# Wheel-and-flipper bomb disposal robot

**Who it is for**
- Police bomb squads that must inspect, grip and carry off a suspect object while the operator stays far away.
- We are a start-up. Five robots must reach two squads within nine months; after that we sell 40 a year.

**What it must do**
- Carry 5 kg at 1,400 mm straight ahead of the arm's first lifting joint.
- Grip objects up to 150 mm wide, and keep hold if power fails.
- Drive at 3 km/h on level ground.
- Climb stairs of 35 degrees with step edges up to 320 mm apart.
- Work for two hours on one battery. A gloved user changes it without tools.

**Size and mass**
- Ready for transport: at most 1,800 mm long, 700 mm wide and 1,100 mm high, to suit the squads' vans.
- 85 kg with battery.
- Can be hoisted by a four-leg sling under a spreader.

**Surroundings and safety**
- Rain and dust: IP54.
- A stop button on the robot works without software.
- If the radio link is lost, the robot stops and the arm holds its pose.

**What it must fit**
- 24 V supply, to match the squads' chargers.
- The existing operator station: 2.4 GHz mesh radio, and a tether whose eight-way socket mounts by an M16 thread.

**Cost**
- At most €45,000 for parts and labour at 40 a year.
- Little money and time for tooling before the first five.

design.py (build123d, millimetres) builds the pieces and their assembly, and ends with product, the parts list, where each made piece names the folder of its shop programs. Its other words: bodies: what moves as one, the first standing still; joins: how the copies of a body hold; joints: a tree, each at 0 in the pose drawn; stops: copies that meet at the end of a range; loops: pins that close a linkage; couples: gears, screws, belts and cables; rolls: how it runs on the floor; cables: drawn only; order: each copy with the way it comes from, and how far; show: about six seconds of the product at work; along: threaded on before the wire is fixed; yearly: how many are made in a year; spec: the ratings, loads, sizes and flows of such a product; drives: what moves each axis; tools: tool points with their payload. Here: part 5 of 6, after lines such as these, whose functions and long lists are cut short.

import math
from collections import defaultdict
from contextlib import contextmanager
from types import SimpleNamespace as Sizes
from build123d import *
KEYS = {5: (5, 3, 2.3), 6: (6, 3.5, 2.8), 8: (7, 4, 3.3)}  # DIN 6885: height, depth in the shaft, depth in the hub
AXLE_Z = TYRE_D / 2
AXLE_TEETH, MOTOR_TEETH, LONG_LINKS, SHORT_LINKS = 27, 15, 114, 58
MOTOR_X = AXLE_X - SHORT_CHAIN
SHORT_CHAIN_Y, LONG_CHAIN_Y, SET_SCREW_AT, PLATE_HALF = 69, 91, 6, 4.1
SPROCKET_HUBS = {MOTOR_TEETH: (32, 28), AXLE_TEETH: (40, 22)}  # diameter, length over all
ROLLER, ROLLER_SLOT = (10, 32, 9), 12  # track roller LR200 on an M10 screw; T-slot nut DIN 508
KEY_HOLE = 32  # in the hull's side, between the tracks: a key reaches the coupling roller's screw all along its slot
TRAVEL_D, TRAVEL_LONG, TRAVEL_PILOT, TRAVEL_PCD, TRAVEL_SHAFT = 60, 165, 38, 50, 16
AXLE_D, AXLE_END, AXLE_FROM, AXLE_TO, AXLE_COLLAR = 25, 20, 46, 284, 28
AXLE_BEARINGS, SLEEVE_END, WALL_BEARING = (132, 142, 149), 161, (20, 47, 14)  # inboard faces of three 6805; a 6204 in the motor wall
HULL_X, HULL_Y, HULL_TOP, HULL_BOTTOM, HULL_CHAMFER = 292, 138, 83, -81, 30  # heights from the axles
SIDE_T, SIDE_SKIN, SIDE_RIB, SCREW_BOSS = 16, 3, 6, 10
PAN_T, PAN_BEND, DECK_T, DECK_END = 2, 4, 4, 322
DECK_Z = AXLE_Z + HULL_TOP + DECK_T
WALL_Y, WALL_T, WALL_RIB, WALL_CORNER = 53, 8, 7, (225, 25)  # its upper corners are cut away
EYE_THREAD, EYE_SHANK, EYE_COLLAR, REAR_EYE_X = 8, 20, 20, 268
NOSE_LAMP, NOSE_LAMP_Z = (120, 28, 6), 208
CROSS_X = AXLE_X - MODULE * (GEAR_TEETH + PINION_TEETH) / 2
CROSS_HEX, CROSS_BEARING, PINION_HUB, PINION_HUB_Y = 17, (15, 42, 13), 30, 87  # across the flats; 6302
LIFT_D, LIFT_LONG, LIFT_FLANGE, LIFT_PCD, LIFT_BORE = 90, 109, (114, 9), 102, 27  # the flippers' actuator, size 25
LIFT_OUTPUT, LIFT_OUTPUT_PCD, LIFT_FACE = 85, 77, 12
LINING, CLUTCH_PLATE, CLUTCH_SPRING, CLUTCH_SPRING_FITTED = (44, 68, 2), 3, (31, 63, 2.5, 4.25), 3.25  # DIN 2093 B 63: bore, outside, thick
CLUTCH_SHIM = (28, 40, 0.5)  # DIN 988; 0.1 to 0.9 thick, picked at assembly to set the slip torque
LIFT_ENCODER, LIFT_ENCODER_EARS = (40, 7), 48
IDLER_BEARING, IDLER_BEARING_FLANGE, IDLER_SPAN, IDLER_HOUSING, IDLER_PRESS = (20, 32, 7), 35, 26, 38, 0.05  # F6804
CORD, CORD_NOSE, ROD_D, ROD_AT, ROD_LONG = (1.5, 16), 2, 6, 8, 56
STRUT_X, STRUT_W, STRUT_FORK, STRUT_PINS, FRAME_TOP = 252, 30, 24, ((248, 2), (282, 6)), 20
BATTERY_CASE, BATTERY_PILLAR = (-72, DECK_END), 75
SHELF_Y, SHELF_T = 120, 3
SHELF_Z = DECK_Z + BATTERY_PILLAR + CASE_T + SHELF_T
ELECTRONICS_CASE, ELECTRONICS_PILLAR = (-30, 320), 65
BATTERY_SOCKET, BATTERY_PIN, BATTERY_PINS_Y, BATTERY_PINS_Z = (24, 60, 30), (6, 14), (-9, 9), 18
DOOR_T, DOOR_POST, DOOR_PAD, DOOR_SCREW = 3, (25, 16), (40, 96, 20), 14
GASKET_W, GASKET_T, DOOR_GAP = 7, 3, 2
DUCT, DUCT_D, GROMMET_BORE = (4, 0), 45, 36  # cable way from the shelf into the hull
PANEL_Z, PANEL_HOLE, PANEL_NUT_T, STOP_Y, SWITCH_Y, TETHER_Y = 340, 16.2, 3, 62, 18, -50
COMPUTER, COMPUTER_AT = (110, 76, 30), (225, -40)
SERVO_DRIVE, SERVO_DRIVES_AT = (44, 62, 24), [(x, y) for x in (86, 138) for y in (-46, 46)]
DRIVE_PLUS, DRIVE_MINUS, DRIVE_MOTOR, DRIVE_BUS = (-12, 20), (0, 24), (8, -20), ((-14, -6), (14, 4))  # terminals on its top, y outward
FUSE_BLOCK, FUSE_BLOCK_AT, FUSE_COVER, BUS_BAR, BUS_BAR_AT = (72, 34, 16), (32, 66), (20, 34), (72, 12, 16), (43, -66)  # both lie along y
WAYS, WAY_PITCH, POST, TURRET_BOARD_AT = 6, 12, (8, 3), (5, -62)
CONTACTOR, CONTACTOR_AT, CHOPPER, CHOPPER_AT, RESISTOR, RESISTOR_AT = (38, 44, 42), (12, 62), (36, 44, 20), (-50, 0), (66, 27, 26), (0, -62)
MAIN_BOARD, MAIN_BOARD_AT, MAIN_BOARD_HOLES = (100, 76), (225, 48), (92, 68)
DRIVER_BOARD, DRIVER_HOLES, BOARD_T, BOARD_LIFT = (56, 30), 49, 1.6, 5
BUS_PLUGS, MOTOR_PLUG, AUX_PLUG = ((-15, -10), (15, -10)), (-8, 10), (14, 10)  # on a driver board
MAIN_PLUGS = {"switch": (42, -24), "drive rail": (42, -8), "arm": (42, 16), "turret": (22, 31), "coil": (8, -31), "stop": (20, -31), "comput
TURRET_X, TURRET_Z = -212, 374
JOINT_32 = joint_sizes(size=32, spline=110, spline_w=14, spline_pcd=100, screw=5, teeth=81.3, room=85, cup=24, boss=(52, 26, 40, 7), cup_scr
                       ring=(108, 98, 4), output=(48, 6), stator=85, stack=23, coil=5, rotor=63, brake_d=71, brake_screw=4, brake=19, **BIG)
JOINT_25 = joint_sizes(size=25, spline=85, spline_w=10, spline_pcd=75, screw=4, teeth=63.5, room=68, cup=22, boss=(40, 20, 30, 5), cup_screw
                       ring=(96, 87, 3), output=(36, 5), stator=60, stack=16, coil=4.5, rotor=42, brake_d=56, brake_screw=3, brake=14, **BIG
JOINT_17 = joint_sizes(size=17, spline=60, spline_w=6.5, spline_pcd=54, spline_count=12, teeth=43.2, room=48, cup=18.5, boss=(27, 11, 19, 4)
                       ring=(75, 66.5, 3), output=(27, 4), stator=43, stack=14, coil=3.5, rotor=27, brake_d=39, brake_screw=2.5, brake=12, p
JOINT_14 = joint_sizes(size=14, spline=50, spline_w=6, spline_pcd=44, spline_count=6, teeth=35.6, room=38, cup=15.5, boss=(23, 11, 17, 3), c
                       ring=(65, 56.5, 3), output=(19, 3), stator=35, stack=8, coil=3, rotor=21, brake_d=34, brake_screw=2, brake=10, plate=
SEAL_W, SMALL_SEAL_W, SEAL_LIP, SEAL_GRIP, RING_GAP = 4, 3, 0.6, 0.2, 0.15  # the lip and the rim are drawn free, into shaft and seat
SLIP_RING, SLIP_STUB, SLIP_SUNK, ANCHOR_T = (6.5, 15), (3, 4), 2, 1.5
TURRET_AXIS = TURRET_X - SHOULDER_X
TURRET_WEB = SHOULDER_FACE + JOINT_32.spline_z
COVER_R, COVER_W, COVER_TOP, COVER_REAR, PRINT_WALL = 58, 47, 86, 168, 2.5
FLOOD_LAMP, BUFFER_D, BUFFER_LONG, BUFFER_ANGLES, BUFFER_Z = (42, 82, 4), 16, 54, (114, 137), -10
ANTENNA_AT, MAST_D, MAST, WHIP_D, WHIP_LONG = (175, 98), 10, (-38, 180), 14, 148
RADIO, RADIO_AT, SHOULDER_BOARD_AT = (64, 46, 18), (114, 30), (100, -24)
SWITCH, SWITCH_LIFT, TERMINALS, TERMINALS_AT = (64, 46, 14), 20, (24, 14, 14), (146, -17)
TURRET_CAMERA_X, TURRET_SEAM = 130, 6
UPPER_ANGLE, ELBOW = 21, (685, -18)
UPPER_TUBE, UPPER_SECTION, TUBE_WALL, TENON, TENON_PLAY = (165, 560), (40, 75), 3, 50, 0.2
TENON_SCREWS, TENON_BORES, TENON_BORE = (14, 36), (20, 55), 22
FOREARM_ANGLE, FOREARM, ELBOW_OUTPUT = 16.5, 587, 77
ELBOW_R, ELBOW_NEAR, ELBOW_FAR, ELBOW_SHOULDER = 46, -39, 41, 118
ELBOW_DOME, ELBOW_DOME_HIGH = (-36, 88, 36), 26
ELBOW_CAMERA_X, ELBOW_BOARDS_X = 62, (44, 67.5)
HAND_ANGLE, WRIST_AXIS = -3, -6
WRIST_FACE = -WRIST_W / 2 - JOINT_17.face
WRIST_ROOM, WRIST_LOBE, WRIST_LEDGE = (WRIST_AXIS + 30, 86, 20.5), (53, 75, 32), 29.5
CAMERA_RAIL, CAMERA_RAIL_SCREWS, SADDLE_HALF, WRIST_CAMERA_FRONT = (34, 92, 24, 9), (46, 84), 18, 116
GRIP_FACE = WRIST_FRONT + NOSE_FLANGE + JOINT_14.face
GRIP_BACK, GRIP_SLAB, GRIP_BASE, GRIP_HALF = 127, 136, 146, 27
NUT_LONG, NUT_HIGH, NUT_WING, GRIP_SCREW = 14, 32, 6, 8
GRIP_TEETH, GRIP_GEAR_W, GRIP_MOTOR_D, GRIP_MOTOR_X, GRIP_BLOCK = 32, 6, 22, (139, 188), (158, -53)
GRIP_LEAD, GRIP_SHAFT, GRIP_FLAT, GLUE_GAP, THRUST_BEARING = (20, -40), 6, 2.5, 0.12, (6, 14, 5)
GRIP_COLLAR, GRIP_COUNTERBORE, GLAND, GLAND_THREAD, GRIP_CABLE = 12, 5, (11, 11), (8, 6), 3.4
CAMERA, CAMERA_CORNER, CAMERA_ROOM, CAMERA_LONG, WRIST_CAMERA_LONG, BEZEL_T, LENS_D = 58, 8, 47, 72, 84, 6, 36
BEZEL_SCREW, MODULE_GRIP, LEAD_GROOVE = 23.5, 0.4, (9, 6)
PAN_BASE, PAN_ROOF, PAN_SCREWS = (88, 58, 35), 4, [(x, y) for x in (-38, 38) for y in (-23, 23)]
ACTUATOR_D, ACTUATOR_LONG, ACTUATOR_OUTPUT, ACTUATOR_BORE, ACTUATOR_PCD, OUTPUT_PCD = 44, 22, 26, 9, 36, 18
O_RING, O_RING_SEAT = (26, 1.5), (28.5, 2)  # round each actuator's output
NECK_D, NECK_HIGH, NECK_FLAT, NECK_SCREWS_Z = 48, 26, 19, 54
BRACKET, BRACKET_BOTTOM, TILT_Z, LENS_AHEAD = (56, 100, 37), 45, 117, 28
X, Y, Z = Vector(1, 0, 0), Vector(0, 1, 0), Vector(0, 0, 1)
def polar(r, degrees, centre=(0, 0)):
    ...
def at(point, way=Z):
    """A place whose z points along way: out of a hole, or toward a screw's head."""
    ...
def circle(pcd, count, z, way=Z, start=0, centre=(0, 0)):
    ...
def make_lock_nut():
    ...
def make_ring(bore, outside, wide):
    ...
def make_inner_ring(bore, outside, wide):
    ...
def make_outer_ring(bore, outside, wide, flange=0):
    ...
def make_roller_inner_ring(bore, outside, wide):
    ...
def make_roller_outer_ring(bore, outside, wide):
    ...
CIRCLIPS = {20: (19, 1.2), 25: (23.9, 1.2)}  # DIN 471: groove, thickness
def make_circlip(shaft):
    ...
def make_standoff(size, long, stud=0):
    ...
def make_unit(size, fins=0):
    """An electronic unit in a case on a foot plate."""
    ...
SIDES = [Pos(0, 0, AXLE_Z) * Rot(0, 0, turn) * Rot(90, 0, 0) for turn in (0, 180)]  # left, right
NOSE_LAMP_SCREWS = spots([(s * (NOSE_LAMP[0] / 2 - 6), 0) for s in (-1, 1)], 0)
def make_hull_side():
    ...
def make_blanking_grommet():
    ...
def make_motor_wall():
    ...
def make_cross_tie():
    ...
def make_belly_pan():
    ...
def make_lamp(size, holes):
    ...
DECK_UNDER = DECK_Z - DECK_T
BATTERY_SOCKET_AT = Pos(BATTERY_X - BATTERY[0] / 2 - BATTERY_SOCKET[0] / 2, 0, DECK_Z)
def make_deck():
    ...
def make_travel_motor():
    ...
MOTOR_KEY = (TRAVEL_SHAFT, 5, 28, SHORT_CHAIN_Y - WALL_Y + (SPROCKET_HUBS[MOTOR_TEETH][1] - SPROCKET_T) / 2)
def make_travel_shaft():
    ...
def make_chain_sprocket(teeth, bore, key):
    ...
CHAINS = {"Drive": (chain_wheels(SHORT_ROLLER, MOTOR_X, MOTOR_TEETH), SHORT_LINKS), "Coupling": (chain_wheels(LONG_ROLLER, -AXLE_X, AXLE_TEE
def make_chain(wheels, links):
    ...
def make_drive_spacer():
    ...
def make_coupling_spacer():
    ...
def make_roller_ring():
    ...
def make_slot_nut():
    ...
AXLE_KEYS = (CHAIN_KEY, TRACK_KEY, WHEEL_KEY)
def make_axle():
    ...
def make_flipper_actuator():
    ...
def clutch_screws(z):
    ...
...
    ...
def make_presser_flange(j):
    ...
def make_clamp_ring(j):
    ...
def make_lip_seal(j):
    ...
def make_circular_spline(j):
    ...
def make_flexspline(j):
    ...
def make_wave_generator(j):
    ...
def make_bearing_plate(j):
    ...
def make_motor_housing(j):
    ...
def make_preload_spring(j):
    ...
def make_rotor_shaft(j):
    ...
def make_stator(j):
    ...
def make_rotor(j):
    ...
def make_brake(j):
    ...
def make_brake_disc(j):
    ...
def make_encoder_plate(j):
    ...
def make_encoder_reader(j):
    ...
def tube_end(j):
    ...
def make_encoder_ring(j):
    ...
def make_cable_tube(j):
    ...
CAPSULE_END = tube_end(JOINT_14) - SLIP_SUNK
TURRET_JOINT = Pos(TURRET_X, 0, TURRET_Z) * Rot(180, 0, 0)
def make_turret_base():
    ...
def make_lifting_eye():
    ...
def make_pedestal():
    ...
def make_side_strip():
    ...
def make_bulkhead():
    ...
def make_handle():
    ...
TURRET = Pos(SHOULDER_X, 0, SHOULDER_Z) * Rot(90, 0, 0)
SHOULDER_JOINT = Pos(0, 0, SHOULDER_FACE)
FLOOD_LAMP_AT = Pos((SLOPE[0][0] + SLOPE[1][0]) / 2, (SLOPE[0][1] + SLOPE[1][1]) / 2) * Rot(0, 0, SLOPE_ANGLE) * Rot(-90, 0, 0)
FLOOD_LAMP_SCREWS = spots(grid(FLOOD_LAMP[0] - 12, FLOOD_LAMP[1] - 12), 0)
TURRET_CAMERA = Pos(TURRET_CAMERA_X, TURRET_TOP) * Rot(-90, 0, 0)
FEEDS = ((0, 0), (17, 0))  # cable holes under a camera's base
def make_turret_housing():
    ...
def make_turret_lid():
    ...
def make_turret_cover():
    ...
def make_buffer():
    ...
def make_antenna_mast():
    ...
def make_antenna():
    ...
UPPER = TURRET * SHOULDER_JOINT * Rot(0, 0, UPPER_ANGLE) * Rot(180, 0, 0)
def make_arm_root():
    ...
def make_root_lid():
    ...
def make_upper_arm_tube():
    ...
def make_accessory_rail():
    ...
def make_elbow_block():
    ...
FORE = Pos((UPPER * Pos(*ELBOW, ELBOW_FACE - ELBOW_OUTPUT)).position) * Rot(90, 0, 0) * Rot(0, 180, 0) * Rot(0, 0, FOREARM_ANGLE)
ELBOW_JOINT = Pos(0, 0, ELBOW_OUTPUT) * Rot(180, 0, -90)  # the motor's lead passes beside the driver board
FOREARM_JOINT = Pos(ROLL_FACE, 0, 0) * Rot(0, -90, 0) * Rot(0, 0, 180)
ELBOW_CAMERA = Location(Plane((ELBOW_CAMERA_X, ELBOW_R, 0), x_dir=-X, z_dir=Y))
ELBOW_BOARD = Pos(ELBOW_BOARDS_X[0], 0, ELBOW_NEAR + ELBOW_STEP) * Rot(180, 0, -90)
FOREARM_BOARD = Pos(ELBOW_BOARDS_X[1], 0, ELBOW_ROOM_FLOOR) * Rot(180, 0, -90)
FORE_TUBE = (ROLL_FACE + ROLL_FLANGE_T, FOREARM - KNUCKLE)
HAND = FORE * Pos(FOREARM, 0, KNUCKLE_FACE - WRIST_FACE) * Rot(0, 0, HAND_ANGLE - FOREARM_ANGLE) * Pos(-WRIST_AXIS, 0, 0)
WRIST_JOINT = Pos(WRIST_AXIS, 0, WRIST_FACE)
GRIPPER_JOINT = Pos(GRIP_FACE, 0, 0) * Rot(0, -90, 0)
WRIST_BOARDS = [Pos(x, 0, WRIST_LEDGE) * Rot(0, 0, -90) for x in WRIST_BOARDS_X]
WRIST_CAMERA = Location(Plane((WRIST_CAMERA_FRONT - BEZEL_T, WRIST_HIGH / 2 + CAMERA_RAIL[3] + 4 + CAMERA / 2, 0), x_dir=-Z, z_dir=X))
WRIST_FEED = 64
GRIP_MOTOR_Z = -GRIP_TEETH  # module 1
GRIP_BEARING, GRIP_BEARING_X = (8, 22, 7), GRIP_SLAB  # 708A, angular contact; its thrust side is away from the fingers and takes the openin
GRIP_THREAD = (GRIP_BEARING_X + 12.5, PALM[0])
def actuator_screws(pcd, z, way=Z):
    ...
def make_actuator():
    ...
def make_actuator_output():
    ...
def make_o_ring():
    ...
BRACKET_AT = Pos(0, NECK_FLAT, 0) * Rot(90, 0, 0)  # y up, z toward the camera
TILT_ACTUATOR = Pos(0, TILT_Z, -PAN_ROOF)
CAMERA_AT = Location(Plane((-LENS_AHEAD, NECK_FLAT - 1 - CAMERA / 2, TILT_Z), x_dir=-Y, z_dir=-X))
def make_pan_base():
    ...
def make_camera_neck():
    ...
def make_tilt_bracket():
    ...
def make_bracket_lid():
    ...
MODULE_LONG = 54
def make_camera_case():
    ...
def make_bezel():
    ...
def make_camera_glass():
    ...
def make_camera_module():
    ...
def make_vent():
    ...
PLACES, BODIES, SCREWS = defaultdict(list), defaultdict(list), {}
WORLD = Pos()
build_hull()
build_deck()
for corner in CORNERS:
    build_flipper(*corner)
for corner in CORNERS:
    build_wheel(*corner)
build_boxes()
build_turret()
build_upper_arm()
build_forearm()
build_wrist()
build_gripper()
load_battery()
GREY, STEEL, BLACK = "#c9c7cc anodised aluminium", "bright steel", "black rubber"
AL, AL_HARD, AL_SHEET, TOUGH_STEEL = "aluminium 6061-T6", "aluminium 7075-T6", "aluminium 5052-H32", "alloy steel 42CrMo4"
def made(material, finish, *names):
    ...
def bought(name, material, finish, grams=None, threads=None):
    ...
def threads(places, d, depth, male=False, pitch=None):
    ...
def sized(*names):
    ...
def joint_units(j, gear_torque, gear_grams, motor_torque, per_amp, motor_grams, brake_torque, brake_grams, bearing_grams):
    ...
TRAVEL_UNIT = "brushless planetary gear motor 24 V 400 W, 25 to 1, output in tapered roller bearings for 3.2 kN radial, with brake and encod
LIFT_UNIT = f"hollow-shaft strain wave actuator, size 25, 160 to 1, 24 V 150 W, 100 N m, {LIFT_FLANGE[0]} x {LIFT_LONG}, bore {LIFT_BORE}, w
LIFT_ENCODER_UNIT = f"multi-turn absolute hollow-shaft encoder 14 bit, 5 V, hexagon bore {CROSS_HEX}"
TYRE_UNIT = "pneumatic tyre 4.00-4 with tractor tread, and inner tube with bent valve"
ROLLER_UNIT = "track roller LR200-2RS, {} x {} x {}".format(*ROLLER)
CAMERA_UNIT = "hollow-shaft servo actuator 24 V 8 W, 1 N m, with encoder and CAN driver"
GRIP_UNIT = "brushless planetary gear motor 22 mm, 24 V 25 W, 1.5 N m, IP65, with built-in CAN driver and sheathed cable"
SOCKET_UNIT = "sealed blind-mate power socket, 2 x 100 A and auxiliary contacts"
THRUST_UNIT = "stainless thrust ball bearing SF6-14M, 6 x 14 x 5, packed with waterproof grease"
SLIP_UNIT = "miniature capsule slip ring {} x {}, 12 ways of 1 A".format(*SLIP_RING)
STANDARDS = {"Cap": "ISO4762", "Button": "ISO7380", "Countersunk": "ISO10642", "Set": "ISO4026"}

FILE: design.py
PANEL_THREAD = threads([Pos()], 16, 10, True, 1)

PIECES = {
    **made(AL_SHEET, GREY, "Belly pan", "Battery case", "Battery case front", "Battery door", "Electronics case", "Electronics case front", "Rear panel", "Turret lid", "Root lid", "Block lid", "Bracket lid", "Service lid", "Slip ring anchor"),
    **made(AL_HARD, GREY, "Hull side", "Flipper sleeve", "Flipper arm", "Flipper frame", "Tensioner lid", "Track sprocket", "Guide ring", "Drive roller spacer", "Coupling roller spacer", "Handle", "Inner link", "Outer link",
           "Clutch cover", "Forearm adapter", *sized("Output hub", "Presser flange")),
    **made(AL, GREY, "Motor wall", "Cross tie", "Side strip", "Deck", "Shelf", "Ribbed lid", "Lug", "Door post", "Strut", "Idler disc", "Idler axle", "Idler housing", "Wheel hub", "Rim half", "Turret base", "Pedestal", "Bulkhead",
           "Turret housing", "Antenna mast", "Arm root", "Upper arm tube", "Accessory rail", "Elbow tenon", "Elbow block", "Elbow housing", "Forearm roll housing", "Forearm flange", "Forearm tube", "Knuckle", "Knuckle lid",
           "Wrist housing", "Gripper roll housing", "Gripper flange", "Gripper body", "Gripper cheek", "Palm", "Finger", "Pan base", "Camera neck", "Tilt bracket", "Camera case", "Wrist camera case",
           *sized("Clamp ring", "Bearing plate", "Motor housing", "Encoder plate")),
    **made("stainless steel 304", "stainless steel", "Grip screw", *sized("Cable tube")),
    **made(TOUGH_STEEL, "blackened steel", "Axle", "Cross shaft", "Pinion", "Flipper gear", "Clutch hub", "Pressure plate", *sized("Rotor shaft")),
    **made("case-hardening steel 16MnCr5", "blackened steel", "Grip gear"),
    **made("PA12", "#c9c7cc paint", "Turret cover", "Elbow cover", "Wrist cover"),
    **made("acetal (POM)", "#aaa49e plastic", "Lower rail", "Upper rail", "Battery rail"),
    **made("brass C360", "brass", "Eccentric"),
    **made("phosphor bronze", "bronze", "Grip nut"),
    **made("rubber NR", BLACK, "Track"),
    **made("FR4", "green plastic", "Main board", "Driver board"),
    "Green bezel": {"folder": "bezel", "material": AL, "finish": "#6fa89a anodised aluminium"},
    "Yellow bezel": {"folder": "bezel", "material": AL, "finish": "#cfd06a anodised aluminium"},
    **made("rubber NBR", "#3d7c9c rubber", "Finger pad"),
    **joint_units(JOINT_32, (178, 281), 890, 2.2, 0.48, 640, 3.2, 400, 300),
    **joint_units(JOINT_25, (87, 140), 420, 0.7, 0.22, 260, 1.3, 200, 270),
    **joint_units(JOINT_17, (31, 51), 150, 0.23, 0.1, 115, 0.3, 100, 130),
    **joint_units(JOINT_14, (10, 14), 90, 0.11, 0.06, 50, 0.15, 60, 50),
    **{f"Circlip {shaft}": bought(f"shaft circlip DIN 471 {shaft} x {thick}", "spring steel", "zinc steel") | {"flexible": True} for shaft, (_, thick) in CIRCLIPS.items()},
    "Thrust shaft washer": bought(THRUST_UNIT, "stainless steel 440C", STEEL),
    "Thrust housing washer": bought(THRUST_UNIT, "stainless steel 440C", STEEL),
    "Slip ring stator": bought(SLIP_UNIT, "PBT", "gold", 1),
    "Slip ring rotor": bought(SLIP_UNIT, "PBT", "black plastic", 2),
    "Travel motor": bought(TRAVEL_UNIT, "steel and aluminium", "black paint", 2250, threads(circle(TRAVEL_PCD, 4, 0, start=45), 5, 12)),
    "Travel motor shaft": bought(TRAVEL_UNIT, "steel", STEEL, 100),
    "Flipper actuator": bought(LIFT_UNIT, "aluminium and steel", "grey paint", 2550),
    "Flipper actuator output": bought(LIFT_UNIT, "steel", STEEL, 550, threads(clutch_screws(LIFT_FACE), 4, 8)),
    "Clutch lining": bought("dry friction lining {} x {} x {}".format(*LINING), "bakelite", "brown plastic", 8),
    "Clutch spring": bought("disc spring DIN 2093 B 63, bore {}, outside {}, {} thick, {} high when free".format(*CLUTCH_SPRING), "spring steel", "blackened steel"),
    "Clutch shim": bought("shim ring DIN 988, {} x {} x {}".format(*CLUTCH_SHIM), "spring steel", STEEL),
    "Flipper encoder": bought(LIFT_ENCODER_UNIT, "PA6", "black plastic", 15),
    "Flipper encoder rotor": bought(LIFT_ENCODER_UNIT, "aluminium", "aluminium", 6),
    **{f"Chain sprocket {teeth}": bought(f"sprocket 06B-1, {teeth} teeth, {long} long, bore {bore} with keyway and set screw", "steel C45", "blackened steel",
                                         threads=threads([at((0, hub / 2, SET_SCREW_AT), Y)], 5, (hub - bore) / 2)) for (teeth, (hub, long)), bore in zip(SPROCKET_HUBS.items(), (TRAVEL_SHAFT, AXLE_D))},
    "Chain roller outer ring": bought(ROLLER_UNIT, "bearing steel", STEEL, 32),
    "Chain roller inner ring": bought(ROLLER_UNIT, "bearing steel", STEEL, 9),
    "Slot nut": bought("T-slot nut DIN 508 M10 x 12", "steel", "blackened steel", threads=threads([Pos(0, 0, 7)], 10, 14)),
    "Axle seal": bought(f"rotary shaft seal {AXLE_COLLAR} x 37 x {SEAL_W}, NBR", "rubber NBR", BLACK),
    **{f"Shaft seal {d}": bought(f"low-friction rotary shaft seal G {d} x {d + 4} x {SMALL_SEAL_W}, NBR", "rubber NBR", BLACK) for d in (JOINT_25.tube, JOINT_17.tube)},
    "Blanking grommet": bought(f"closed rubber grommet for a {KEY_HOLE} mm hole, {SIDE_SKIN} mm panel", "rubber", BLACK, 5),
    "Cable gland": bought("cable gland M8, IP68, for cables of 2.5 to 4.5", "brass", "nickel", 6, threads([Pos()], *GLAND_THREAD, True)),
    "Track cord": bought("aramid tension cord 1.5, 2.5 kN, rubber-dipped, 10 turns", "aramid", "black plastic", 30) | {"flexible": True},
    "Track rod": bought(f"pultruded glass-fibre rod {ROD_D} x {ROD_LONG}, primed for rubber", "glass fibre", "black plastic", 3),
    "Drive chain": bought(f"roller chain 06B-1, {SHORT_LINKS} pitches", "steel", "dark grey steel", 225),
    "Coupling chain": bought(f"roller chain 06B-1, {LONG_LINKS} pitches", "steel", "dark grey steel", 445),
    "Tyre": bought(TYRE_UNIT, "rubber", "#2b2b2b rubber", 1600),
    "Tyre valve": bought(TYRE_UNIT, "brass", "black plastic", 15),
    "Lifting eye": bought(f"lifting eye bolt DIN 580 M{EYE_THREAD} x {EYE_SHANK}, 140 kg, 100 kg a pair at 45 degrees", "forged steel C15E", "zinc steel", 50, threads([Pos()], EYE_THREAD, EYE_SHANK, True)),
    "Wheel washer": bought("large washer ISO 7093 M8", "stainless steel 304", "stainless steel"),
    "Ring screw": bought("hand screw M6 x 25 with folding ring", "stainless steel 304", "stainless steel", 10, threads([Pos()], 6, STRUT_FORK + 1, True)),
    "F6804 outer ring": bought("flanged ball bearing F6804-2RS, 20 x 32 x 7", "bearing steel", STEEL, 13),
    "F6804 inner ring": bought("flanged ball bearing F6804-2RS, 20 x 32 x 7", "bearing steel", STEEL, 7),
    **{f"{kind} {ring} ring": {"bought": f"BEARING {kind}"} for kind in ("6801", "6803", "6805") for ring in ("outer", "inner")},  # all are 2RS, sealed on both sides
    **{f"708A {ring} ring": bought("angular contact ball bearing 708A, 30 degrees, {} x {} x {}, greased".format(*GRIP_BEARING), "bearing steel", STEEL, grams) for ring, grams in (("outer", 8), ("inner", 4))},
    **{f"{kind} {ring} ring": bought(f"ball bearing {kind}-2RS, " + "{} x {} x {}".format(*size), "bearing steel", STEEL, round(share * grams))
       for kind, size, grams in (("6204", WALL_BEARING, 106), ("6302", CROSS_BEARING, 82)) for ring, share in (("outer", 0.7), ("inner", 0.3))},
    **{f"{kind} {ring} ring": bought(f"ball bearing {kind}-ZZ, " + "{} x {} x {}".format(*j.tube_bearing), "bearing steel", STEEL) for kind, j in (("6701", JOINT_25), ("MR128", JOINT_17)) for ring in ("outer", "inner")},
    **{f"Preload spring {j.shaft}": bought(f"disc spring 0.3 thick for ball bearings of {j.shaft_bearing[1]}", "spring steel", "blackened steel") | {"flexible": True} for j in (JOINT_25, JOINT_17)},
    **{f"Key {wide}x{long}": bought(f"round-ended parallel key DIN 6885, {wide} x {KEYS[wide][0]} x {long}", "steel C45", STEEL) for _, wide, long, _ in (MOTOR_KEY, *AXLE_KEYS)},
    **{f"Dowel {d}x{long}": bought(f"hardened dowel pin {d} m6 x {long}, steel, ISO 8734", "hardened steel, 60 HRC", "ground steel") for d, long in ((4, 28), (5, 16), (5, 24), (5, 28), (5, 40), (6, 24))},
    # Screws are zinc-flake coated, of class 10.9 (set screws 45H), and go in with medium thread locker
    **{name: {"bought": f"{STANDARDS[kind]} M{size}x{length}", "finish": "zinc steel"} for name, (kind, size, length) in SCREWS.items()},
    "Tapping screw 2.9x13": {"bought": "TAPPING 2.9x13"},
    "Lock nut": {"bought": "ISO10511 M3"},
    "Standoff M3x5": bought("hexagon standoff M3 x 5, male-female", "brass", "nickel", threads=threads([Pos(0, 0, 5)], 3, 4.2) + threads([Pos()], 3, 3, True)),
    f"Standoff M3x{SWITCH_LIFT}": bought(f"hexagon standoff M3 x {SWITCH_LIFT}, male-female", "brass", "nickel", threads=threads([Pos(0, 0, SWITCH_LIFT)], 3, 14) + threads([Pos()], 3, 6, True)),
    "Battery pillar": bought(f"hexagon standoff M4 x {BATTERY_PILLAR}, female-female", "aluminium", "aluminium", threads=threads([Pos(0, 0, BATTERY_PILLAR), Rot(180, 0, 0)], 4, 14)),
    "Case pillar": bought(f"hexagon standoff M4 x {ELECTRONICS_PILLAR}, male-female", "aluminium", "aluminium", threads=threads([Pos(0, 0, ELECTRONICS_PILLAR)], 4, 14) + threads([Pos()], 4, 12, True)),
    "Battery": bought("sealed slide-in lithium-ion battery pack 24 V 40 Ah with protection board, thermistor, 80 A fuse and 10 A auxiliary fuse", "cells in an ABS case", "black plastic", 5400),
    "Battery socket": bought(SOCKET_UNIT, "PA6", "black plastic", 60),  # its small auxiliary contacts aren't drawn
    "Battery contact": bought(SOCKET_UNIT, "brass", "silver", 9),
    "Door screw": bought(f"hand screw M6 x {DOOR_SCREW} with folding ring", "stainless steel 304", "stainless steel", 8, threads([Pos()], 6, DOOR_SCREW, True)),
    "Door pad": bought("self-adhesive EPDM foam pad {} x {} x {}".format(*DOOR_PAD), "foam", BLACK, 6),
    "Door gasket": bought(f"self-adhesive EPDM foam strip {GASKET_W} x {GASKET_T}, laid as a frame", "foam", BLACK, 3),
    "O-ring": bought("O-ring {} x {}, NBR, greased".format(*O_RING), "rubber NBR", BLACK),
    **{f"{name} grommet": bought(f"rubber grommet for a {DUCT_D} mm hole, {DUCT_D} x {GROMMET_BORE}, {t} mm panel", "rubber", BLACK, 9) for name, t in (("Deck", DECK_T), ("Shelf", SHELF_T))},
    "Computer": bought("embedded computer 24 V 20 W with Ethernet, single-pair Ethernet, CAN and inertial sensor", "aluminium", "black paint", 330),
    "Servo drive": bought("brushless servo drive 24 V 20 A, 40 A peak, with CAN, safe torque off, brake output and two encoder inputs", "aluminium", "blue paint", 110),
    "Contactor": bought("DC contactor 100 A, coil 24 V 3 W", "PA6", "black plastic", 190),
    "Fuse block": bought("blade fuse block, 6 ways, 100 A, with cover and fuses: four of 30 A, 20 A and 15 A", "PA6", "black plastic", 110),
    "Bus bar": bought("bus bar 100 A, 6 ways, tinned copper on an insulating foot", "PA6", "black plastic", 60),
    "Brake chopper": bought("brake chopper 24 V 20 A, on at 31 V, with over-temperature cut-out", "aluminium", "black paint", 50),
    "Brake resistor": bought("aluminium-housed brake resistor 2.2 ohms, 100 W, 500 W for 10 s", "aluminium", "gold", 115),
    "Terminal block": bought("spring terminal block, 9 poles, 15 A", "PA6", "grey plastic", 15),
    "Network switch": bought("Ethernet switch 24 V, four 100BASE-T1 ports with power over the pair and one 100BASE-TX port", "aluminium", "black paint", 70),
    "Radio": bought("IP mesh radio 2.4 GHz with Ethernet port, 24 V 8 W", "aluminium", "black paint", 90),
    "Antenna": bought("whip antenna 2.4 GHz", "rubber", "black plastic", 35),
    "Stop button": bought("emergency stop button 16 mm, twist release, 2 NC, 24 V 3 A", "PA6", "red plastic", 25, PANEL_THREAD),
    "Main switch": bought("rotary main switch 16 mm, 24 V 10 A", "PA6", "black plastic", 25, PANEL_THREAD),
    "Tether socket": bought("circular tether socket M16, 8 ways, IP67", "brass", "nickel", 22, PANEL_THREAD),
    "Panel nut": bought("panel nut M16 x 1", "brass", "nickel", threads=threads([Pos(0, 0, PANEL_NUT_T)], 16, PANEL_NUT_T, pitch=1)),
    "Nose lamp": bought("LED driving lamp 24 V 6 W", "aluminium", "#d8d6d2 plastic", 45),
    "Flood lamp": bought("LED flood lamp 24 V 5 W", "aluminium", "#b5aba2 plastic", 30),
    "Buffer": bought("rubber buffer rail 54 x 16 on a steel strip", "rubber", BLACK, 22),
    "Vent": bought("pressure-equalising vent M8, IP67", "PA6", "#b9b7bc plastic", 3, threads([Pos()], 8, 7, True)),
    "Vent nut": bought("panel nut M8", "PA6", "#b9b7bc plastic", threads=threads([Pos(0, 0, PANEL_NUT_T)], 8, PANEL_NUT_T)),
    "Camera module": bought("colour IP camera module, H.264 on 100BASE-T1, 3 W over the pair, in a rubber sleeve", "rubber", "#39445c plastic", 110),
    "Camera glass": bought("window glass 40 x 3", "glass", "clear", 9),
    "Camera actuator": bought(CAMERA_UNIT, "aluminium and steel", "black paint", 75, threads(actuator_screws(ACTUATOR_PCD, 0), 3, 7)),
    "Camera actuator output": bought(CAMERA_UNIT, "aluminium and steel", "aluminium", 35),
    "Grip motor": bought(GRIP_UNIT, "steel", STEEL, 115, threads(circle(17, 3, 0, -Z, 90), 2, 5)),
    "Grip motor shaft": bought(GRIP_UNIT, "steel", STEEL, 5),
}
PIECES["Grip screw"]["threads"] = threads([Pos(0, 0, GRIP_THREAD[1])], GRIP_SCREW, GRIP_THREAD[1] - GRIP_THREAD[0], True)
PIECES["Grip nut"]["threads"] = threads([at((NUT_LONG / 2, 0, 0), X)], GRIP_SCREW, NUT_LONG)


# ---------------------------------------------------------------- cables

CABLES = []


def leg(body, frame, *corners):
    return [(body, (frame * Pos(*c)).position) for c in corners]


def plug(body, board, place, rise):
    """The way out of a board's plug; reversed, it leads in."""
    return leg(body, board, (*place, BOARD_T), (*place, BOARD_T + rise))


def cable(d, way_points, bend=5):
    """A cable along straight runs, rounded at each corner by up to so many diameters."""
    bodies, corners = zip(*way_points)
    runs = [b - a for a, b in zip(corners, corners[1:])]
    turns = [0] + [math.tan(math.radians(a.get_angle(b)) / 2) for a, b in zip(runs, runs[1:])] + [0]
    fits = [run.length / (turns[k] + turns[k + 1] + 1e-9) for k, run in enumerate(runs)]
    through = [(bodies[0], corners[0], runs[0])]
    for k in range(1, len(runs)):
        reach = min(bend * d, fits[k - 1], fits[k]) * turns[k]
        through += [(bodies[k], corners[k] - runs[k - 1].normalized() * reach, runs[k - 1]), (bodies[k], corners[k] + runs[k].normalized() * reach, runs[k])]
    through.append((bodies[-1], corners[-1], runs[-1]))
    kept = [p for k, p in enumerate(through) if k == 0 or (p[1] - through[k - 1][1]).length > 0.05]
    CABLES.append({"d": d, "finish": BLACK, "through": [[body, [round(c, 3) for c in p], [round(c, 5) for c in run.normalized()]] for body, p, run in kept]})


def into_motor(body, j, frame, above):
    """The lead of a joint's motor, brake and encoder, from above its rear end, past the brake and through the housing's notch."""
    return leg(body, frame, (*lead_at(j), tube_end(j) + above), (*lead_at(j), j.brake_z - 2), (j.stator / 2 - 3.3, 0, j.wall_z - 1.5))


PAIR = 2.2  # single-pair Ethernet, which also feeds a camera
TILT_LANE, PAIR_LANE = -1.3, 1.6  # side by side through a camera's neck


def into_camera(body, frame, x, y, z):
    """From the hole in the case's wall, along a groove of the module's sleeve to the socket at its rear; x, y: the side that the hole is on."""
    groove, behind = (CAMERA_ROOM - LEAD_GROOVE[1]) / 2, -MODULE_LONG - 9
    return leg(body, frame, (groove * x, groove * y, z), (groove * x, groove * y, behind), (5 * x, 5 * y, behind), (5 * x, 5 * y, 3 - MODULE_LONG))


def wire_camera_head(name, frame, host, to_pan, to_tilt, pair):
    neck, tilt, rear, below = f"{name} neck", frame * BRACKET_AT * TILT_ACTUATOR, -ACTUATOR_LONG, NECK_SCREWS_Z - TILT_Z
    cable(2.5, to_pan + leg(host, frame, (-FEEDS[1][0], 0, PAN_BASE[2] - PAN_ROOF - ACTUATOR_LONG)))
    cable(3, to_tilt + leg(neck, frame, (TILT_LANE, 0, NECK_SCREWS_Z)) + leg(neck, tilt, (TILT_LANE, below, rear / 2), (TILT_LANE, -ACTUATOR_D / 2, rear / 2)))
    cable(PAIR, pair + leg(neck, frame, (PAIR_LANE, 0, NECK_SCREWS_Z)) + leg(neck, tilt, (PAIR_LANE, below, rear - 7.5), (0, 0, rear - 7.5)) + into_camera(name, frame * CAMERA_AT, -1, 0, -LENS_AHEAD))


def hull(*corners):
    return leg("hull", WORLD, *corners)


def duct(lane, *heights):
    return hull(*[(DUCT[0] + lane[0], DUCT[1] + lane[1], z) for z in heights])


def upright(frame, place, start, level):
    """From a terminal that lies start above the frame, up to the level."""
    return leg("hull", frame, (*place, start), (*place, level - frame.position.Z))


def main_plug(name, level, aside=0):
    return upright(MAIN_BOARD_PLACE * Pos(0, aside), MAIN_PLUGS[name], BOARD_LIFT + BOARD_T, level)


# Heights of the runs under the ribbed lid, and places in the duct
BUS_LEVEL, MINUS_LEVEL, PLUS_LEVEL, MOTOR_LEVELS, TRUNK_LEVEL, COIL_LEVEL = SHELF_Z + 32, SHELF_Z + 37, SHELF_Z + 42, (SHELF_Z + 47.5, SHELF_Z + 54), SHELF_Z + 61, SHELF_Z + 64.5
LANES = {"plus": (10, 9), "minus": (10, -9), "logic": (14, 0), "pair": (8.5, 0), "trunk": (2, 0), "turret motor": (-9.5, -13), "lamp": (-4, -16), "coil": (-4, 15.5), "chopper plus": (-14, 2.5), "chopper minus": (-14, -2.5)}
MOTOR_LANES = ((2, -12), (2, 12), (-7, -8), (-7, 8))


def wire_drive_rail():
    (cx, cy), (hx, hy), (rx, ry), drive_top, bar_top = CONTACTOR_AT, CHOPPER_AT, RESISTOR_AT, SERVO_DRIVE[2], SHELF_Z + BUS_BAR[2] + POST[1]
    socket, pins, contactor, feed, chopper = BATTERY_SOCKET_AT.position.X - BATTERY_SOCKET[0] / 2, DECK_Z + BATTERY_PINS_Z, cy - CONTACTOR[1] / 2, SHELF_Z + 24, DECK_Z + CHOPPER[2]
    fuse = lambda k, level: upright(FUSE_BLOCK_PLACE, posts(FUSE_BLOCK)[k], FUSE_BLOCK[2] + POST[1], level)
    bar = lambda k, level: upright(BUS_BAR_PLACE, posts(BUS_BAR)[k], BUS_BAR[2] + POST[1], level)
    cable(6, hull((socket, BATTERY_PINS_Y[1], pins), (socket - 18, BATTERY_PINS_Y[1], pins), (socket - 18, contactor, pins)))  # plus, 10 mm2, to the contactor
    cable(6, hull((DUCT[0] + LANES["plus"][0], contactor, pins + 17)) + duct(LANES["plus"], pins + 17, feed) + hull((FUSE_BLOCK_AT[0] - 10, FUSE_BLOCK_AT[1] - FUSE_BLOCK[0] / 2, feed)))  # and on to the fuse block
    cable(6, hull((socket, BATTERY_PINS_Y[0], pins)) + duct(LANES["minus"], pins, bar_top) + leg("hull", BUS_BAR_PLACE, (posts(BUS_BAR)[0][0] - 3, -2.6, bar_top - SHELF_Z)), 3)  # minus, 10 mm2
    for place, plus, minus in zip(SERVO_DRIVE_PLACES, (1, 3, 2, 4), (3, 1, 4, 2)):  # each drive has its own fuse and its own pair of 4 mm2
        cable(4.2, fuse(plus, PLUS_LEVEL) + upright(place, DRIVE_PLUS, drive_top, PLUS_LEVEL)[::-1])
        cable(4.2, bar(minus, MINUS_LEVEL) + upright(place, DRIVE_MINUS, drive_top, MINUS_LEVEL)[::-1])
    cable(3.6, fuse(5, PLUS_LEVEL) + hull((165, 80, PLUS_LEVEL)) + main_plug("drive rail", PLUS_LEVEL, -2.1)[::-1])  # the arm's plus and minus, 2.5 mm2
    cable(3.6, bar(5, MINUS_LEVEL) + hull((165, -84, MINUS_LEVEL), (165, 20, MINUS_LEVEL)) + main_plug("drive rail", MINUS_LEVEL, 2.1)[::-1])
    for way_out, lane, y in ((fuse, "chopper plus", 8), (bar, "chopper minus", -8)):  # 2.5 mm2; the chopper stays on the drives when the contactor opens
        cable(3.6, way_out(0, TRUNK_LEVEL) + duct(LANES[lane], TRUNK_LEVEL, chopper + 14) + hull((hx + 10, hy + y, chopper + 14), (hx + 10, hy + y, chopper)))
        cable(3.6, hull((hx - 4 + y / 2, hy - CHOPPER[1] / 2, chopper - 7), (hx - 4 + y / 2, ry + y / 2, chopper - 7), (rx - RESISTOR[0] / 2, ry + y / 2, chopper - 7)))
    cable(2.5, main_plug("coil", COIL_LEVEL) + duct(LANES["coil"], COIL_LEVEL, pins + 12) + hull((DUCT[0] + LANES["coil"][0], contactor, pins + 12)))
    chain = [SERVO_DRIVE_PLACES[k] for k in (3, 1, 0, 2)]  # CAN and the stop line, from one drive to the next
    starts = [main_plug("drives", BUS_LEVEL) + hull((200, 6, BUS_LEVEL))] + [upright(place, DRIVE_BUS[0], drive_top, BUS_LEVEL) for place in chain]
    for start, place in zip(starts, chain):
        cable(2.5, start + upright(place, DRIVE_BUS[1], drive_top, BUS_LEVEL)[::-1])
    travel, lift, under = AXLE_Z + TRAVEL_D / 2, AXLE_Z + LIFT_D / 2, DECK_UNDER - 19
    motors = ((under + 8, (MOTOR_X + 12, -12), travel - 2.5), (under + 8, (-MOTOR_X, 30), travel), (under, (-CROSS_X, -17), lift), (under, (CROSS_X, 20), lift))
    for k, (place, lane, (below, motor, top)) in enumerate(zip(SERVO_DRIVE_PLACES, MOTOR_LANES, motors)):
        cable(6, upright(place, DRIVE_MOTOR, drive_top, MOTOR_LEVELS[k // 2]) + duct(lane, MOTOR_LEVELS[k // 2], below) + hull((*motor, below), (*motor, top)), 3.2)
    for side in SIDES:  # a flipper encoder's lead joins its actuator's cable
        cable(2.5, leg("hull", side * Pos(-CROSS_X, 0, -WALL_Y) * Rot(0, 0, 60), (LIFT_ENCODER[0] / 2, 0, 4), (LIFT_D / 2 + 9, 0, 4), (LIFT_D / 2 + 9, 0, 22), (LIFT_D / 2, 0, 22)))


def wire_hull():
    turret, panel, low = (lambda place, level: upright(TURRET_BOARD, place, BOARD_LIFT + BOARD_T, level)), ELECTRONICS_CASE[1], SHELF_Z + 22
    socket, pins = BATTERY_SOCKET_AT.position.X - BATTERY_SOCKET[0] / 2, DECK_Z + BATTERY_PINS_Z
    cable(4, hull((socket, 0, pins)) + duct(LANES["logic"], pins, low - 6) + hull((160, 4, low - 6), (panel - 60, 4, low - 6), (panel - 42, SWITCH_Y - 4, PANEL_Z), (panel - 32, SWITCH_Y - 4, PANEL_Z)))  # logic supply, from the auxiliary fuse
    cable(3, hull((panel - 32, SWITCH_Y + 4, PANEL_Z), (panel - 55, SWITCH_Y + 4, PANEL_Z), (panel - 80, 60, PANEL_Z + 12)) + main_plug("switch", PANEL_Z + 12)[::-1])
    cable(3, hull((panel - 32, STOP_Y, PANEL_Z), (panel - 50, STOP_Y, PANEL_Z), (panel - 75, 78, PANEL_Z + 18), (panel - 95, 90, PANEL_Z + 18)) + main_plug("stop", PANEL_Z + 18)[::-1])
    cable(4, hull((panel - 16, TETHER_Y, PANEL_Z), (COMPUTER_AT[0] + COMPUTER[0] / 2, TETHER_Y, PANEL_Z)))
    cable(4, main_plug("computer", low) + hull((MAIN_BOARD_AT[0] - MAIN_PLUGS["computer"][0], COMPUTER_AT[1] + COMPUTER[1] / 2, low)))
    cable(5, main_plug("turret", TRUNK_LEVEL) + turret(BUS_PLUGS[1], TRUNK_LEVEL)[::-1])
    cable(2.5, turret(AUX_PLUG, low) + duct(LANES["lamp"], low, NOSE_LAMP_Z - 6) + hull((-250, 0, NOSE_LAMP_Z - 6), (-270, 0, NOSE_LAMP_Z), (-HULL_X - PAN_T, 0, NOSE_LAMP_Z)))
    cable(3.5, turret(MOTOR_PLUG, low + 6) + duct(LANES["turret motor"], low + 6, TURRET_Z - JOINT_25.end - 32) + into_motor("hull", JOINT_25, TURRET_JOINT, 32), 3)
    floor, port = TURRET_Z - JOINT_25.end - 42, (COMPUTER_AT[0] - COMPUTER[0] / 2, -8, SHELF_Z + COMPUTER[2] - 3)
    trunk = main_plug("arm", TRUNK_LEVEL) + duct(LANES["trunk"], TRUNK_LEVEL, floor) + hull((TURRET_X + 1.2, 0, floor))
    pair = hull(port, (40, -4, port[2])) + duct(LANES["pair"], port[2], floor - 6) + hull((TURRET_X - 3.9, 0, floor - 6))
    return trunk, pair


ARM_LANES = (-1.9, 2, 4.25)  # side by side through shoulder and elbow: the hybrid cable, the wrist camera's pair, the elbow camera's pair
FOREARM_LANES = (-1.15, 2.3)  # through forearm roll and wrist: the hybrid cable, the wrist camera's pair


def wire_turret(trunk, pair):
    body, board = "turret", TURRET * Pos(*SHOULDER_BOARD_AT, TURRET_WEB + BOARD_LIFT)
    turret, (ax, ay), pad = (lambda *corners: leg(body, TURRET, *corners)), AUX_PLUG, TURRET_CAMERA_X
    (rx, ry), (tx, ty), (mast_x, mast_z) = RADIO_AT, TERMINALS_AT, ANTENNA_AT
    radio, switch, block, over = TURRET_WEB + RADIO[2], TURRET_WEB + 3 + SWITCH_LIFT + SWITCH[2], TURRET_WEB + TERMINALS[2], 90
    cable(7.5, trunk + turret((TURRET_AXIS + 1.2, 2, 0), (TURRET_AXIS + 1.2, 2, 56), (tx - 7, ty + 3, 56), (tx - 7, ty + 3, block)))
    cable(PAIR, pair + turret((TURRET_AXIS - 3.9, 12, 0), (TURRET_AXIS - 3.9, 12, 34), (rx - 20, ry - 10, 34), (rx - 20, ry - 10, switch)))
    cable(5, turret((tx, ty - 4.5, block), (tx, ty - 4.5, 20)) + plug(body, board, BUS_PLUGS[0], 34.4)[::-1])
    cable(3.5, plug(body, board, MOTOR_PLUG, 96) + into_motor(body, JOINT_32, TURRET * SHOULDER_JOINT, 14))
    cable(3, plug(body, board, (ax + 5, ay), 24.4) + turret((rx + 5, ry - SWITCH[1] / 2, switch - 6)))
    cable(3, turret((rx - SWITCH[0] / 2, ry, switch - 6), (rx - 42, ry, switch - 6), (rx - 42, ry, radio - 7), (rx - RADIO[0] / 2, ry, radio - 7)))  # Ethernet and supply, from switch to radio
    cable(2.5, plug(body, board, (ax - 5, ay), 38) + turret((68, 22, 23.6)) + leg(body, TURRET * FLOOD_LAMP_AT, (8, 0, -30), (8, 0, 0)))
    cable(2.5, turret((rx + RADIO[0] / 2, ry + 8, radio - 7), (rx + 41, ry + 8, radio - 7), (rx + 41, ry + 8, mast_z), (rx + 20, 10, mast_z), (rx + 20, -50, mast_z), (mast_x, -50, mast_z), (mast_x, MAST[1] - 12, mast_z)))
    to_head = lambda x: turret((x, 68, 24), (x, 68, 0))
    wire_camera_head("turret camera", TURRET * TURRET_CAMERA, body, plug(body, board, (ax - 1.6, ay), 38.4) + to_head(pad - FEEDS[1][0]), plug(body, board, (ax + 1.6, ay), 38.4) + to_head(pad + TILT_LANE),
                     turret((pad + 6, ry + 12, switch), (pad + 6, ry + 12, 24)) + to_head(pad + PAIR_LANE))
    starts = (tx + 8, ty + 3, block), (rx - 12, ry - 10, switch), (rx - 12, ry - 2, switch)
    return [turret(start, (*start[:2], over), (0, lane, over)) for start, lane in zip(starts, ARM_LANES)]

def wire_elbow(*feeds):
    body, upper, floor = "elbow", *(FORE * board * Pos(0, 0, BOARD_LIFT) for board in (ELBOW_BOARD, FOREARM_BOARD))
    elbow, (ax, ay), (near, far), turn = (lambda *corners: leg(body, FORE, *corners)), AUX_PLUG, TENON_BORES, ELBOW_NEAR - ELBOW_DOME_HIGH + PRINT_WALL + 3
    arm = lambda y: leg("upper arm", UPPER, (0, y, near + 3), (UPPER_TUBE[0] + 90, y, near + 3), (UPPER_TUBE[1] - 90, y, far), (ELBOW[0] - 70, y, far), (ELBOW[0], ELBOW[1] + y, far))
    hybrid, wrist_pair, pair = (feed + arm(-lane) + elbow((0, lane, turn)) for feed, lane in zip(feeds, ARM_LANES))
    cable(5.5, hybrid + plug(body, upper, BUS_PLUGS[0], 20.9)[::-1])
    cable(4.5, plug(body, upper, BUS_PLUGS[1], 15) + elbow((66, 15, -53.6), (66, 15, -20)) + plug(body, floor, BUS_PLUGS[1], 27.4)[::-1])
    cable(3.2, plug(body, upper, MOTOR_PLUG, 14.4) + into_motor(body, JOINT_25, FORE * ELBOW_JOINT, 11.3))
    cable(3, plug(body, floor, MOTOR_PLUG, 14) + elbow((74, -7, 0)) + into_motor(body, JOINT_17, FORE * FOREARM_JOINT, 10.3))
    lane = ELBOW_CAMERA_X - PAIR_LANE
    wire_camera_head("elbow camera", FORE * ELBOW_CAMERA, body, plug(body, floor, (ax + 1.5, ay), 27.4) + elbow((ELBOW_CAMERA_X + FEEDS[1][0], 29, 0)),
                     plug(body, floor, (ax - 1.5, ay), 27.4) + elbow((ELBOW_CAMERA_X - TILT_LANE, 27, 0)), pair + elbow((70, 24, turn), (70, 24, -28), (lane, 24, -12), (lane, 24, 0)))
    return plug(body, floor, BUS_PLUGS[0], 27.4) + elbow((72, FOREARM_LANES[0], 0)), wrist_pair + elbow((68, FOREARM_LANES[1], turn), (68, FOREARM_LANES[1], 0))


def wire_hand(*feeds):
    body, (first, second), j = "wrist", (HAND * board * Pos(0, 0, BOARD_LIFT) for board in WRIST_BOARDS), JOINT_17
    wrist, top, level = (lambda *corners: leg(body, HAND, *corners)), WRIST_FACE + j.end + 15, WRIST_LEDGE + BOARD_LIFT + BOARD_T + 10.4
    forearm = lambda y: leg("forearm", FORE, (FORE_TUBE[1] - 120, y, 0), (FORE_TUBE[1] - 50, y, -6), (FORE_TUBE[1] + 20, y, -6), (FOREARM - 40, y, -12), (FOREARM, y, -12))
    hybrid, pair = (feed + forearm(lane) + wrist((WRIST_AXIS, lane, top)) for feed, lane in zip(feeds, FOREARM_LANES))
    cable(4.5, hybrid + plug(body, first, BUS_PLUGS[1], 38.9)[::-1], 3.5)
    cable(4.5, plug(body, first, BUS_PLUGS[0], 13.8) + plug(body, second, BUS_PLUGS[0], 13.8)[::-1])
    cable(3, plug(body, first, MOTOR_PLUG, 10.4) + wrist((38, 6, level), (38, 6, top - 5)) + into_motor(body, j, HAND * WRIST_JOINT, 10.3))
    cable(3, plug(body, second, MOTOR_PLUG, 10.4) + wrist((60, 2, level), (31.5, 0, level)) + into_motor(body, JOINT_14, HAND * GRIPPER_JOINT, 3.3))
    spindle = GRIP_FACE - CAPSULE_END - SLIP_STUB[1]
    cable(2.2, plug(body, second, AUX_PLUG, 10.4) + wrist((spindle - 6.7, -12, level), (spindle - 6.7, -12, 26), (spindle - 6.7, 0, 0), (spindle, 0, 0)))  # into the end of the slip ring's spindle
    lane = WRIST_FEED - 2
    cable(PAIR, pair + wrist((27, 13, top), (27, 13, 24), (lane, 13, 24), (lane, 24, 14), (lane, 24, 0)) + into_camera(body, HAND * WRIST_CAMERA, 0, -1, lane + BEZEL_T - WRIST_CAMERA_FRONT))
    groove, splice, capsule = GRIP_BACK - 2.4, GRIP_BLOCK[0] - 16, GRIP_FACE - CAPSULE_END + SLIP_RING[1]
    for y in (-1, 1):  # from the slip ring's capsule to a splice behind the gland: supply out and back, each with one core of the CAN pair
        cable(1.8, leg("gripper", HAND, (capsule, y, 0), (groove, y, 0), (groove, y, y * 0.4 - 20), *[(x, GRIP_LEAD[0] + 0.7 * y, GRIP_LEAD[1] + 0.7 * y) for x in (groove, splice)]), 3)
    turn, side = GRIP_BLOCK[0] + GLAND[1] + 3 * GRIP_CABLE + 0.5, polar(GRIP_MOTOR_D / 2, math.degrees(math.atan2(GRIP_LEAD[1] - GRIP_MOTOR_Z, GRIP_LEAD[0])), (0, GRIP_MOTOR_Z))
    cable(GRIP_CABLE, leg("gripper", HAND, (splice, *GRIP_LEAD), (turn, *GRIP_LEAD), (turn, *side)))  # the motor's own cable, through the gland


wire_drive_rail()
wire_hand(*wire_elbow(*wire_turret(*wire_hull())))


def copies(name, piece):
    return [place * piece for place in PLACES[name]]


if __name__ == "__main__":
    assembly = Compound(children=[
        *copies("Belly pan", make_belly_pan()),  # Belly pan
        *copies("Nose lamp", make_lamp(NOSE_LAMP, NOSE_LAMP_SCREWS)),  # Nose lamp
        *copies("Lock nut", make_lock_nut()),  # Lock nut
        *copies("Motor wall", make_motor_wall()),  # Motor wall
        *copies("Travel motor", make_travel_motor()),  # Travel motor
        *copies("Travel motor shaft", make_travel_shaft()),  # Travel motor shaft
        *copies("Flipper actuator", make_flipper_actuator()),  # Flipper actuator
        *copies("Flipper actuator output", make_flipper_output()),  # Flipper actuator output
        *copies("Clutch lining", make_ring(*LINING)),  # Clutch lining
        *copies("Clutch hub", make_clutch_hub()),  # Clutch hub
        *copies("Pressure plate", make_pressure_plate()),  # Pressure plate
        *copies("Clutch spring", make_clutch_spring()),  # Clutch spring
        *copies("Clutch shim", make_ring(*CLUTCH_SHIM)),  # Clutch shim
        *copies("Clutch cover", make_clutch_cover()),  # Clutch cover
        *copies("Flipper encoder", make_flipper_encoder()),  # Flipper encoder
        *copies("Flipper encoder rotor", make_flipper_encoder_rotor()),  # Flipper encoder rotor
        *copies("Chain sprocket 15", make_chain_sprocket(MOTOR_TEETH, TRAVEL_SHAFT, 5)),  # Chain sprocket 15
        *copies("Slot nut", make_slot_nut()),  # Slot nut
        *copies("Drive roller spacer", make_drive_spacer()),  # Drive roller spacer
        *copies("Coupling roller spacer", make_coupling_spacer()),  # Coupling roller spacer
        *copies("Chain roller outer ring", make_roller_ring()),  # Chain roller outer ring
        *copies("Chain roller inner ring", make_inner_ring(*ROLLER)),  # Chain roller inner ring
        *copies("Cross tie", make_cross_tie()),  # Cross tie
        *copies("Cross shaft", make_cross_shaft()),  # Cross shaft
        *copies("Pinion", make_pinion()),  # Pinion
        *copies("Hull side", make_hull_side()),  # Hull side
        *copies("Blanking grommet", make_blanking_grommet()),  # Blanking grommet
        *copies("6302 outer ring", make_outer_ring(*CROSS_BEARING)),  # 6302 outer ring
        *copies("6302 inner ring", make_inner_ring(*CROSS_BEARING)),  # 6302 inner ring
        *copies("6204 outer ring", make_roller_outer_ring(*WALL_BEARING)),  # 6204 outer ring
        *copies("6204 inner ring", make_roller_inner_ring(*WALL_BEARING)),  # 6204 inner ring
        *copies("Crossed roller 60 outer ring", make_roller_outer_ring(*JOINT_32.bearing)),  # Crossed roller 60 outer ring
        *copies("Crossed roller 60 inner ring", make_roller_inner_ring(*JOINT_32.bearing)),  # Crossed roller 60 inner ring
        *copies("Flipper sleeve", make_flipper_sleeve()),  # Flipper sleeve
        *copies("Clamp ring 32", make_clamp_ring(JOINT_32)),  # Clamp ring 32
        *copies("Lip seal 32", make_lip_seal(JOINT_32)),  # Lip seal 32
        *copies("Flipper gear", make_flipper_gear()),  # Flipper gear
        *copies("6805 outer ring", make_outer_ring(25, 37, 7)),  # 6805 outer ring
        *copies("6805 inner ring", make_inner_ring(25, 37, 7)),  # 6805 inner ring
        *copies("Axle", make_axle()),  # Axle
        *copies("Axle seal", make_shaft_seal(AXLE_COLLAR, 37)),  # Axle seal
        *copies("Circlip 25", make_circlip(25)),  # Circlip 25
        *copies("Chain sprocket 27", make_chain_sprocket(AXLE_TEETH, AXLE_D, 8)),  # Chain sprocket 27
        *copies("Drive chain", make_chain(*CHAINS["Drive"])),  # Drive chain
        *copies("Coupling chain", make_chain(*CHAINS["Coupling"])),  # Coupling chain
        *copies("Deck", make_deck()),  # Deck
        *copies("Turret base", make_turret_base()),  # Turret base
        *copies("Pedestal", make_pedestal()),  # Pedestal
        *copies("Output hub 25", make_output_hub(JOINT_25)),  # Output hub 25
        *copies("Crossed roller 50 outer ring", make_roller_outer_ring(*JOINT_25.bearing)),  # Crossed roller 50 outer ring
        *copies("Crossed roller 50 inner ring", make_roller_inner_ring(*JOINT_25.bearing)),  # Crossed roller 50 inner ring
        *copies("Presser flange 25", make_presser_flange(JOINT_25)),  # Presser flange 25
        *copies("Shaft seal 12", make_small_seal(JOINT_25.tube)),  # Shaft seal 12
        *copies("Cable tube 25", make_cable_tube(JOINT_25)),  # Cable tube 25
        *copies("Clamp ring 25", make_clamp_ring(JOINT_25)),  # Clamp ring 25
        *copies("Lip seal 25", make_lip_seal(JOINT_25)),  # Lip seal 25
        *copies("Flexspline 25", make_flexspline(JOINT_25)),  # Flexspline 25
        *copies("Circular spline 25", make_circular_spline(JOINT_25)),  # Circular spline 25
        *copies("Bearing plate 25", make_bearing_plate(JOINT_25)),  # Bearing plate 25
        *copies("6803 outer ring", make_outer_ring(17, 26, 5)),  # 6803 outer ring
        *copies("6803 inner ring", make_inner_ring(17, 26, 5)),  # 6803 inner ring
        *copies("Rotor shaft 25", make_rotor_shaft(JOINT_25)),  # Rotor shaft 25
        *copies("Rotor 25", make_rotor(JOINT_25)),  # Rotor 25
        *copies("Wave generator 25", make_wave_generator(JOINT_25)),  # Wave generator 25
        *copies("Motor housing 25", make_motor_housing(JOINT_25)),  # Motor housing 25
        *copies("Preload spring 17", make_preload_spring(JOINT_25)),  # Preload spring 17
        *copies("6701 outer ring", make_outer_ring(*JOINT_25.tube_bearing)),  # 6701 outer ring
        *copies("6701 inner ring", make_inner_ring(*JOINT_25.tube_bearing)),  # 6701 inner ring
        *copies("Stator 25", make_stator(JOINT_25)),  # Stator 25
        *copies("Brake 25", make_brake(JOINT_25)),  # Brake 25
        *copies("Brake disc 25", make_brake_disc(JOINT_25)),  # Brake disc 25
        *copies("Encoder reader 25", make_encoder_reader(JOINT_25)),  # Encoder reader 25
        *copies("Encoder plate 25", make_encoder_plate(JOINT_25)),  # Encoder plate 25
        *copies("Encoder ring 25", make_encoder_ring(JOINT_25)),  # Encoder ring 25
        *copies("Bulkhead", make_bulkhead()),  # Bulkhead
        *copies("Handle", make_handle()),  # Handle
        *copies("Side strip", make_side_strip()),  # Side strip
        *copies("Lifting eye", make_lifting_eye()),  # Lifting eye
        *copies("Deck grommet", make_grommet(DECK_T)),  # Deck grommet
        *copies("Battery pillar", make_standoff(4, BATTERY_PILLAR)),  # Battery pillar
        *copies("Door post", make_door_post()),  # Door post
        *copies("Flipper arm", make_flipper_arm()),  # Flipper arm
        *copies("Track sprocket", make_track_sprocket()),  # Track sprocket
        *copies("Guide ring", make_guide_ring()),  # Guide ring
        *copies("Circlip 20", make_circlip(20)),  # Circlip 20
        *copies("Flipper frame", make_flipper_frame()),  # Flipper frame
        *copies("Idler housing", make_idler_housing()),  # Idler housing
        *copies("F6804 outer ring", make_outer_ring(*IDLER_BEARING, IDLER_BEARING_FLANGE)),  # F6804 outer ring
        *copies("F6804 inner ring", make_inner_ring(*IDLER_BEARING)),  # F6804 inner ring
        *copies("Idler axle", make_idler_axle()),  # Idler axle
        *copies("Idler disc", make_idler_disc()),  # Idler disc
        *copies("Lower rail", make_lower_rail()),  # Lower rail
        *copies("Strut", make_strut()),  # Strut
        *copies("Ring screw", make_ring_screw(STRUT_FORK + 1)),  # Ring screw
        *copies("Upper rail", make_upper_rail()),  # Upper rail
        *copies("Eccentric", make_eccentric()),  # Eccentric
        *copies("Tensioner lid", make_tensioner_lid()),  # Tensioner lid
        *copies("Track", make_track()),  # Track
        *copies("Track cord", make_track_cord()),  # Track cord
        *copies("Track rod", make_track_rod()),  # Track rod
        *copies("Wheel hub", make_wheel_hub()),  # Wheel hub
        *copies("Rim half", make_rim_half()),  # Rim half
        *copies("Tyre", make_tyre()),  # Tyre
        *copies("Tyre valve", make_tyre_valve()),  # Tyre valve
        *copies("Wheel washer", make_ring(8.4, 24, 2)),  # Wheel washer
        *copies("Battery socket", make_battery_socket()),  # Battery socket
        *copies("Battery contact", make_battery_contact()),  # Battery contact
        *copies("Battery rail", make_battery_rail()),  # Battery rail
        *copies("Lug", make_lug()),  # Lug
        *copies("Battery case", make_battery_case()),  # Battery case
        *copies("Battery case front", make_battery_case_front()),  # Battery case front
        *copies("Shelf", make_shelf()),  # Shelf
        *copies("Shelf grommet", make_grommet(SHELF_T)),  # Shelf grommet
        *copies("Case pillar", make_standoff(4, ELECTRONICS_PILLAR, 12)),  # Case pillar
        *copies("Computer", make_unit(COMPUTER, 9)),  # Computer
        *copies("Contactor", make_unit(CONTACTOR)),  # Contactor
        *copies("Brake chopper", make_unit(CHOPPER)),  # Brake chopper
        *copies("Brake resistor", make_unit(RESISTOR, 7)),  # Brake resistor
        *copies("Fuse block", make_distributor(FUSE_BLOCK, FUSE_COVER)),  # Fuse block
        *copies("Bus bar", make_distributor(BUS_BAR)),  # Bus bar
        *copies("Servo drive", make_servo_drive()),  # Servo drive
        *copies("Main board", make_main_board()),  # Main board
        *copies("Driver board", make_driver_board()),  # Driver board
        *copies("Electronics case", make_electronics_case()),  # Electronics case
        *copies("Electronics case front", make_electronics_case_front()),  # Electronics case front
        *copies("Rear panel", make_rear_panel()),  # Rear panel
        *copies("Stop button", make_stop_button()),  # Stop button
        *copies("Panel nut", make_panel_nut(16, 19)),  # Panel nut
        *copies("Vent nut", make_panel_nut(8, 13)),  # Vent nut
        *copies("Tether socket", make_tether_socket()),  # Tether socket
        *copies("Main switch", make_main_switch()),  # Main switch
        *copies("Ribbed lid", make_ribbed_lid()),  # Ribbed lid
        *copies("Turret housing", make_turret_housing()),  # Turret housing
        *copies("Output hub 32", make_output_hub(JOINT_32)),  # Output hub 32
        *copies("Presser flange 32", make_presser_flange(JOINT_32)),  # Presser flange 32
        *copies("Cable tube 32", make_cable_tube(JOINT_32)),  # Cable tube 32
        *copies("Flexspline 32", make_flexspline(JOINT_32)),  # Flexspline 32
        *copies("Circular spline 32", make_circular_spline(JOINT_32)),  # Circular spline 32
        *copies("Bearing plate 32", make_bearing_plate(JOINT_32)),  # Bearing plate 32
        *copies("Rotor shaft 32", make_rotor_shaft(JOINT_32)),  # Rotor shaft 32
        *copies("Rotor 32", make_rotor(JOINT_32)),  # Rotor 32
        *copies("Wave generator 32", make_wave_generator(JOINT_32)),  # Wave generator 32
        *copies("Motor housing 32", make_motor_housing(JOINT_32)),  # Motor housing 32
        *copies("Stator 32", make_stator(JOINT_32)),  # Stator 32
        *copies("Brake 32", make_brake(JOINT_32)),  # Brake 32
        *copies("Brake disc 32", make_brake_disc(JOINT_32)),  # Brake disc 32
        *copies("Encoder reader 32", make_encoder_reader(JOINT_32)),  # Encoder reader 32
        *copies("Encoder plate 32", make_encoder_plate(JOINT_32)),  # Encoder plate 32
        *copies("Encoder ring 32", make_encoder_ring(JOINT_32)),  # Encoder ring 32
        *copies("Radio", make_unit(RADIO, 6)),  # Radio
        *copies("Standoff M3x20", make_standoff(3, SWITCH_LIFT, 6)),  # Standoff M3x20
        *copies("Network switch", make_unit(SWITCH)),  # Network switch
        *copies("Terminal block", make_unit(TERMINALS)),  # Terminal block
        *copies("Flood lamp", make_lamp(FLOOD_LAMP, FLOOD_LAMP_SCREWS)),  # Flood lamp
        *copies("Buffer", make_buffer()),  # Buffer
        *copies("Turret cover", make_turret_cover()),  # Turret cover
        *copies("Antenna mast", make_antenna_mast()),  # Antenna mast
        *copies("Antenna", make_antenna()),  # Antenna
        *copies("Turret lid", make_turret_lid()),  # Turret lid
        *copies("Pan base", make_pan_base()),  # Pan base
        *copies("O-ring", make_o_ring()),  # O-ring
        *copies("Camera actuator", make_actuator()),  # Camera actuator
        *copies("Camera actuator output", make_actuator_output()),  # Camera actuator output
        *copies("Camera neck", make_camera_neck()),  # Camera neck
        *copies("Tilt bracket", make_tilt_bracket()),  # Tilt bracket
        *copies("Camera case", make_camera_case()),  # Camera case
        *copies("Vent", make_vent()),  # Vent
        *copies("Camera module", make_camera_module()),  # Camera module
        *copies("Green bezel", make_bezel()),  # Green bezel
        *copies("Camera glass", make_camera_glass()),  # Camera glass
        *copies("Bracket lid", make_bracket_lid()),  # Bracket lid
        *copies("Arm root", make_arm_root()),  # Arm root
        *copies("Root lid", make_root_lid()),  # Root lid
        *copies("Upper arm tube", make_upper_arm_tube()),  # Upper arm tube
        *copies("Accessory rail", make_accessory_rail()),  # Accessory rail
        *copies("Elbow block", make_elbow_block()),  # Elbow block
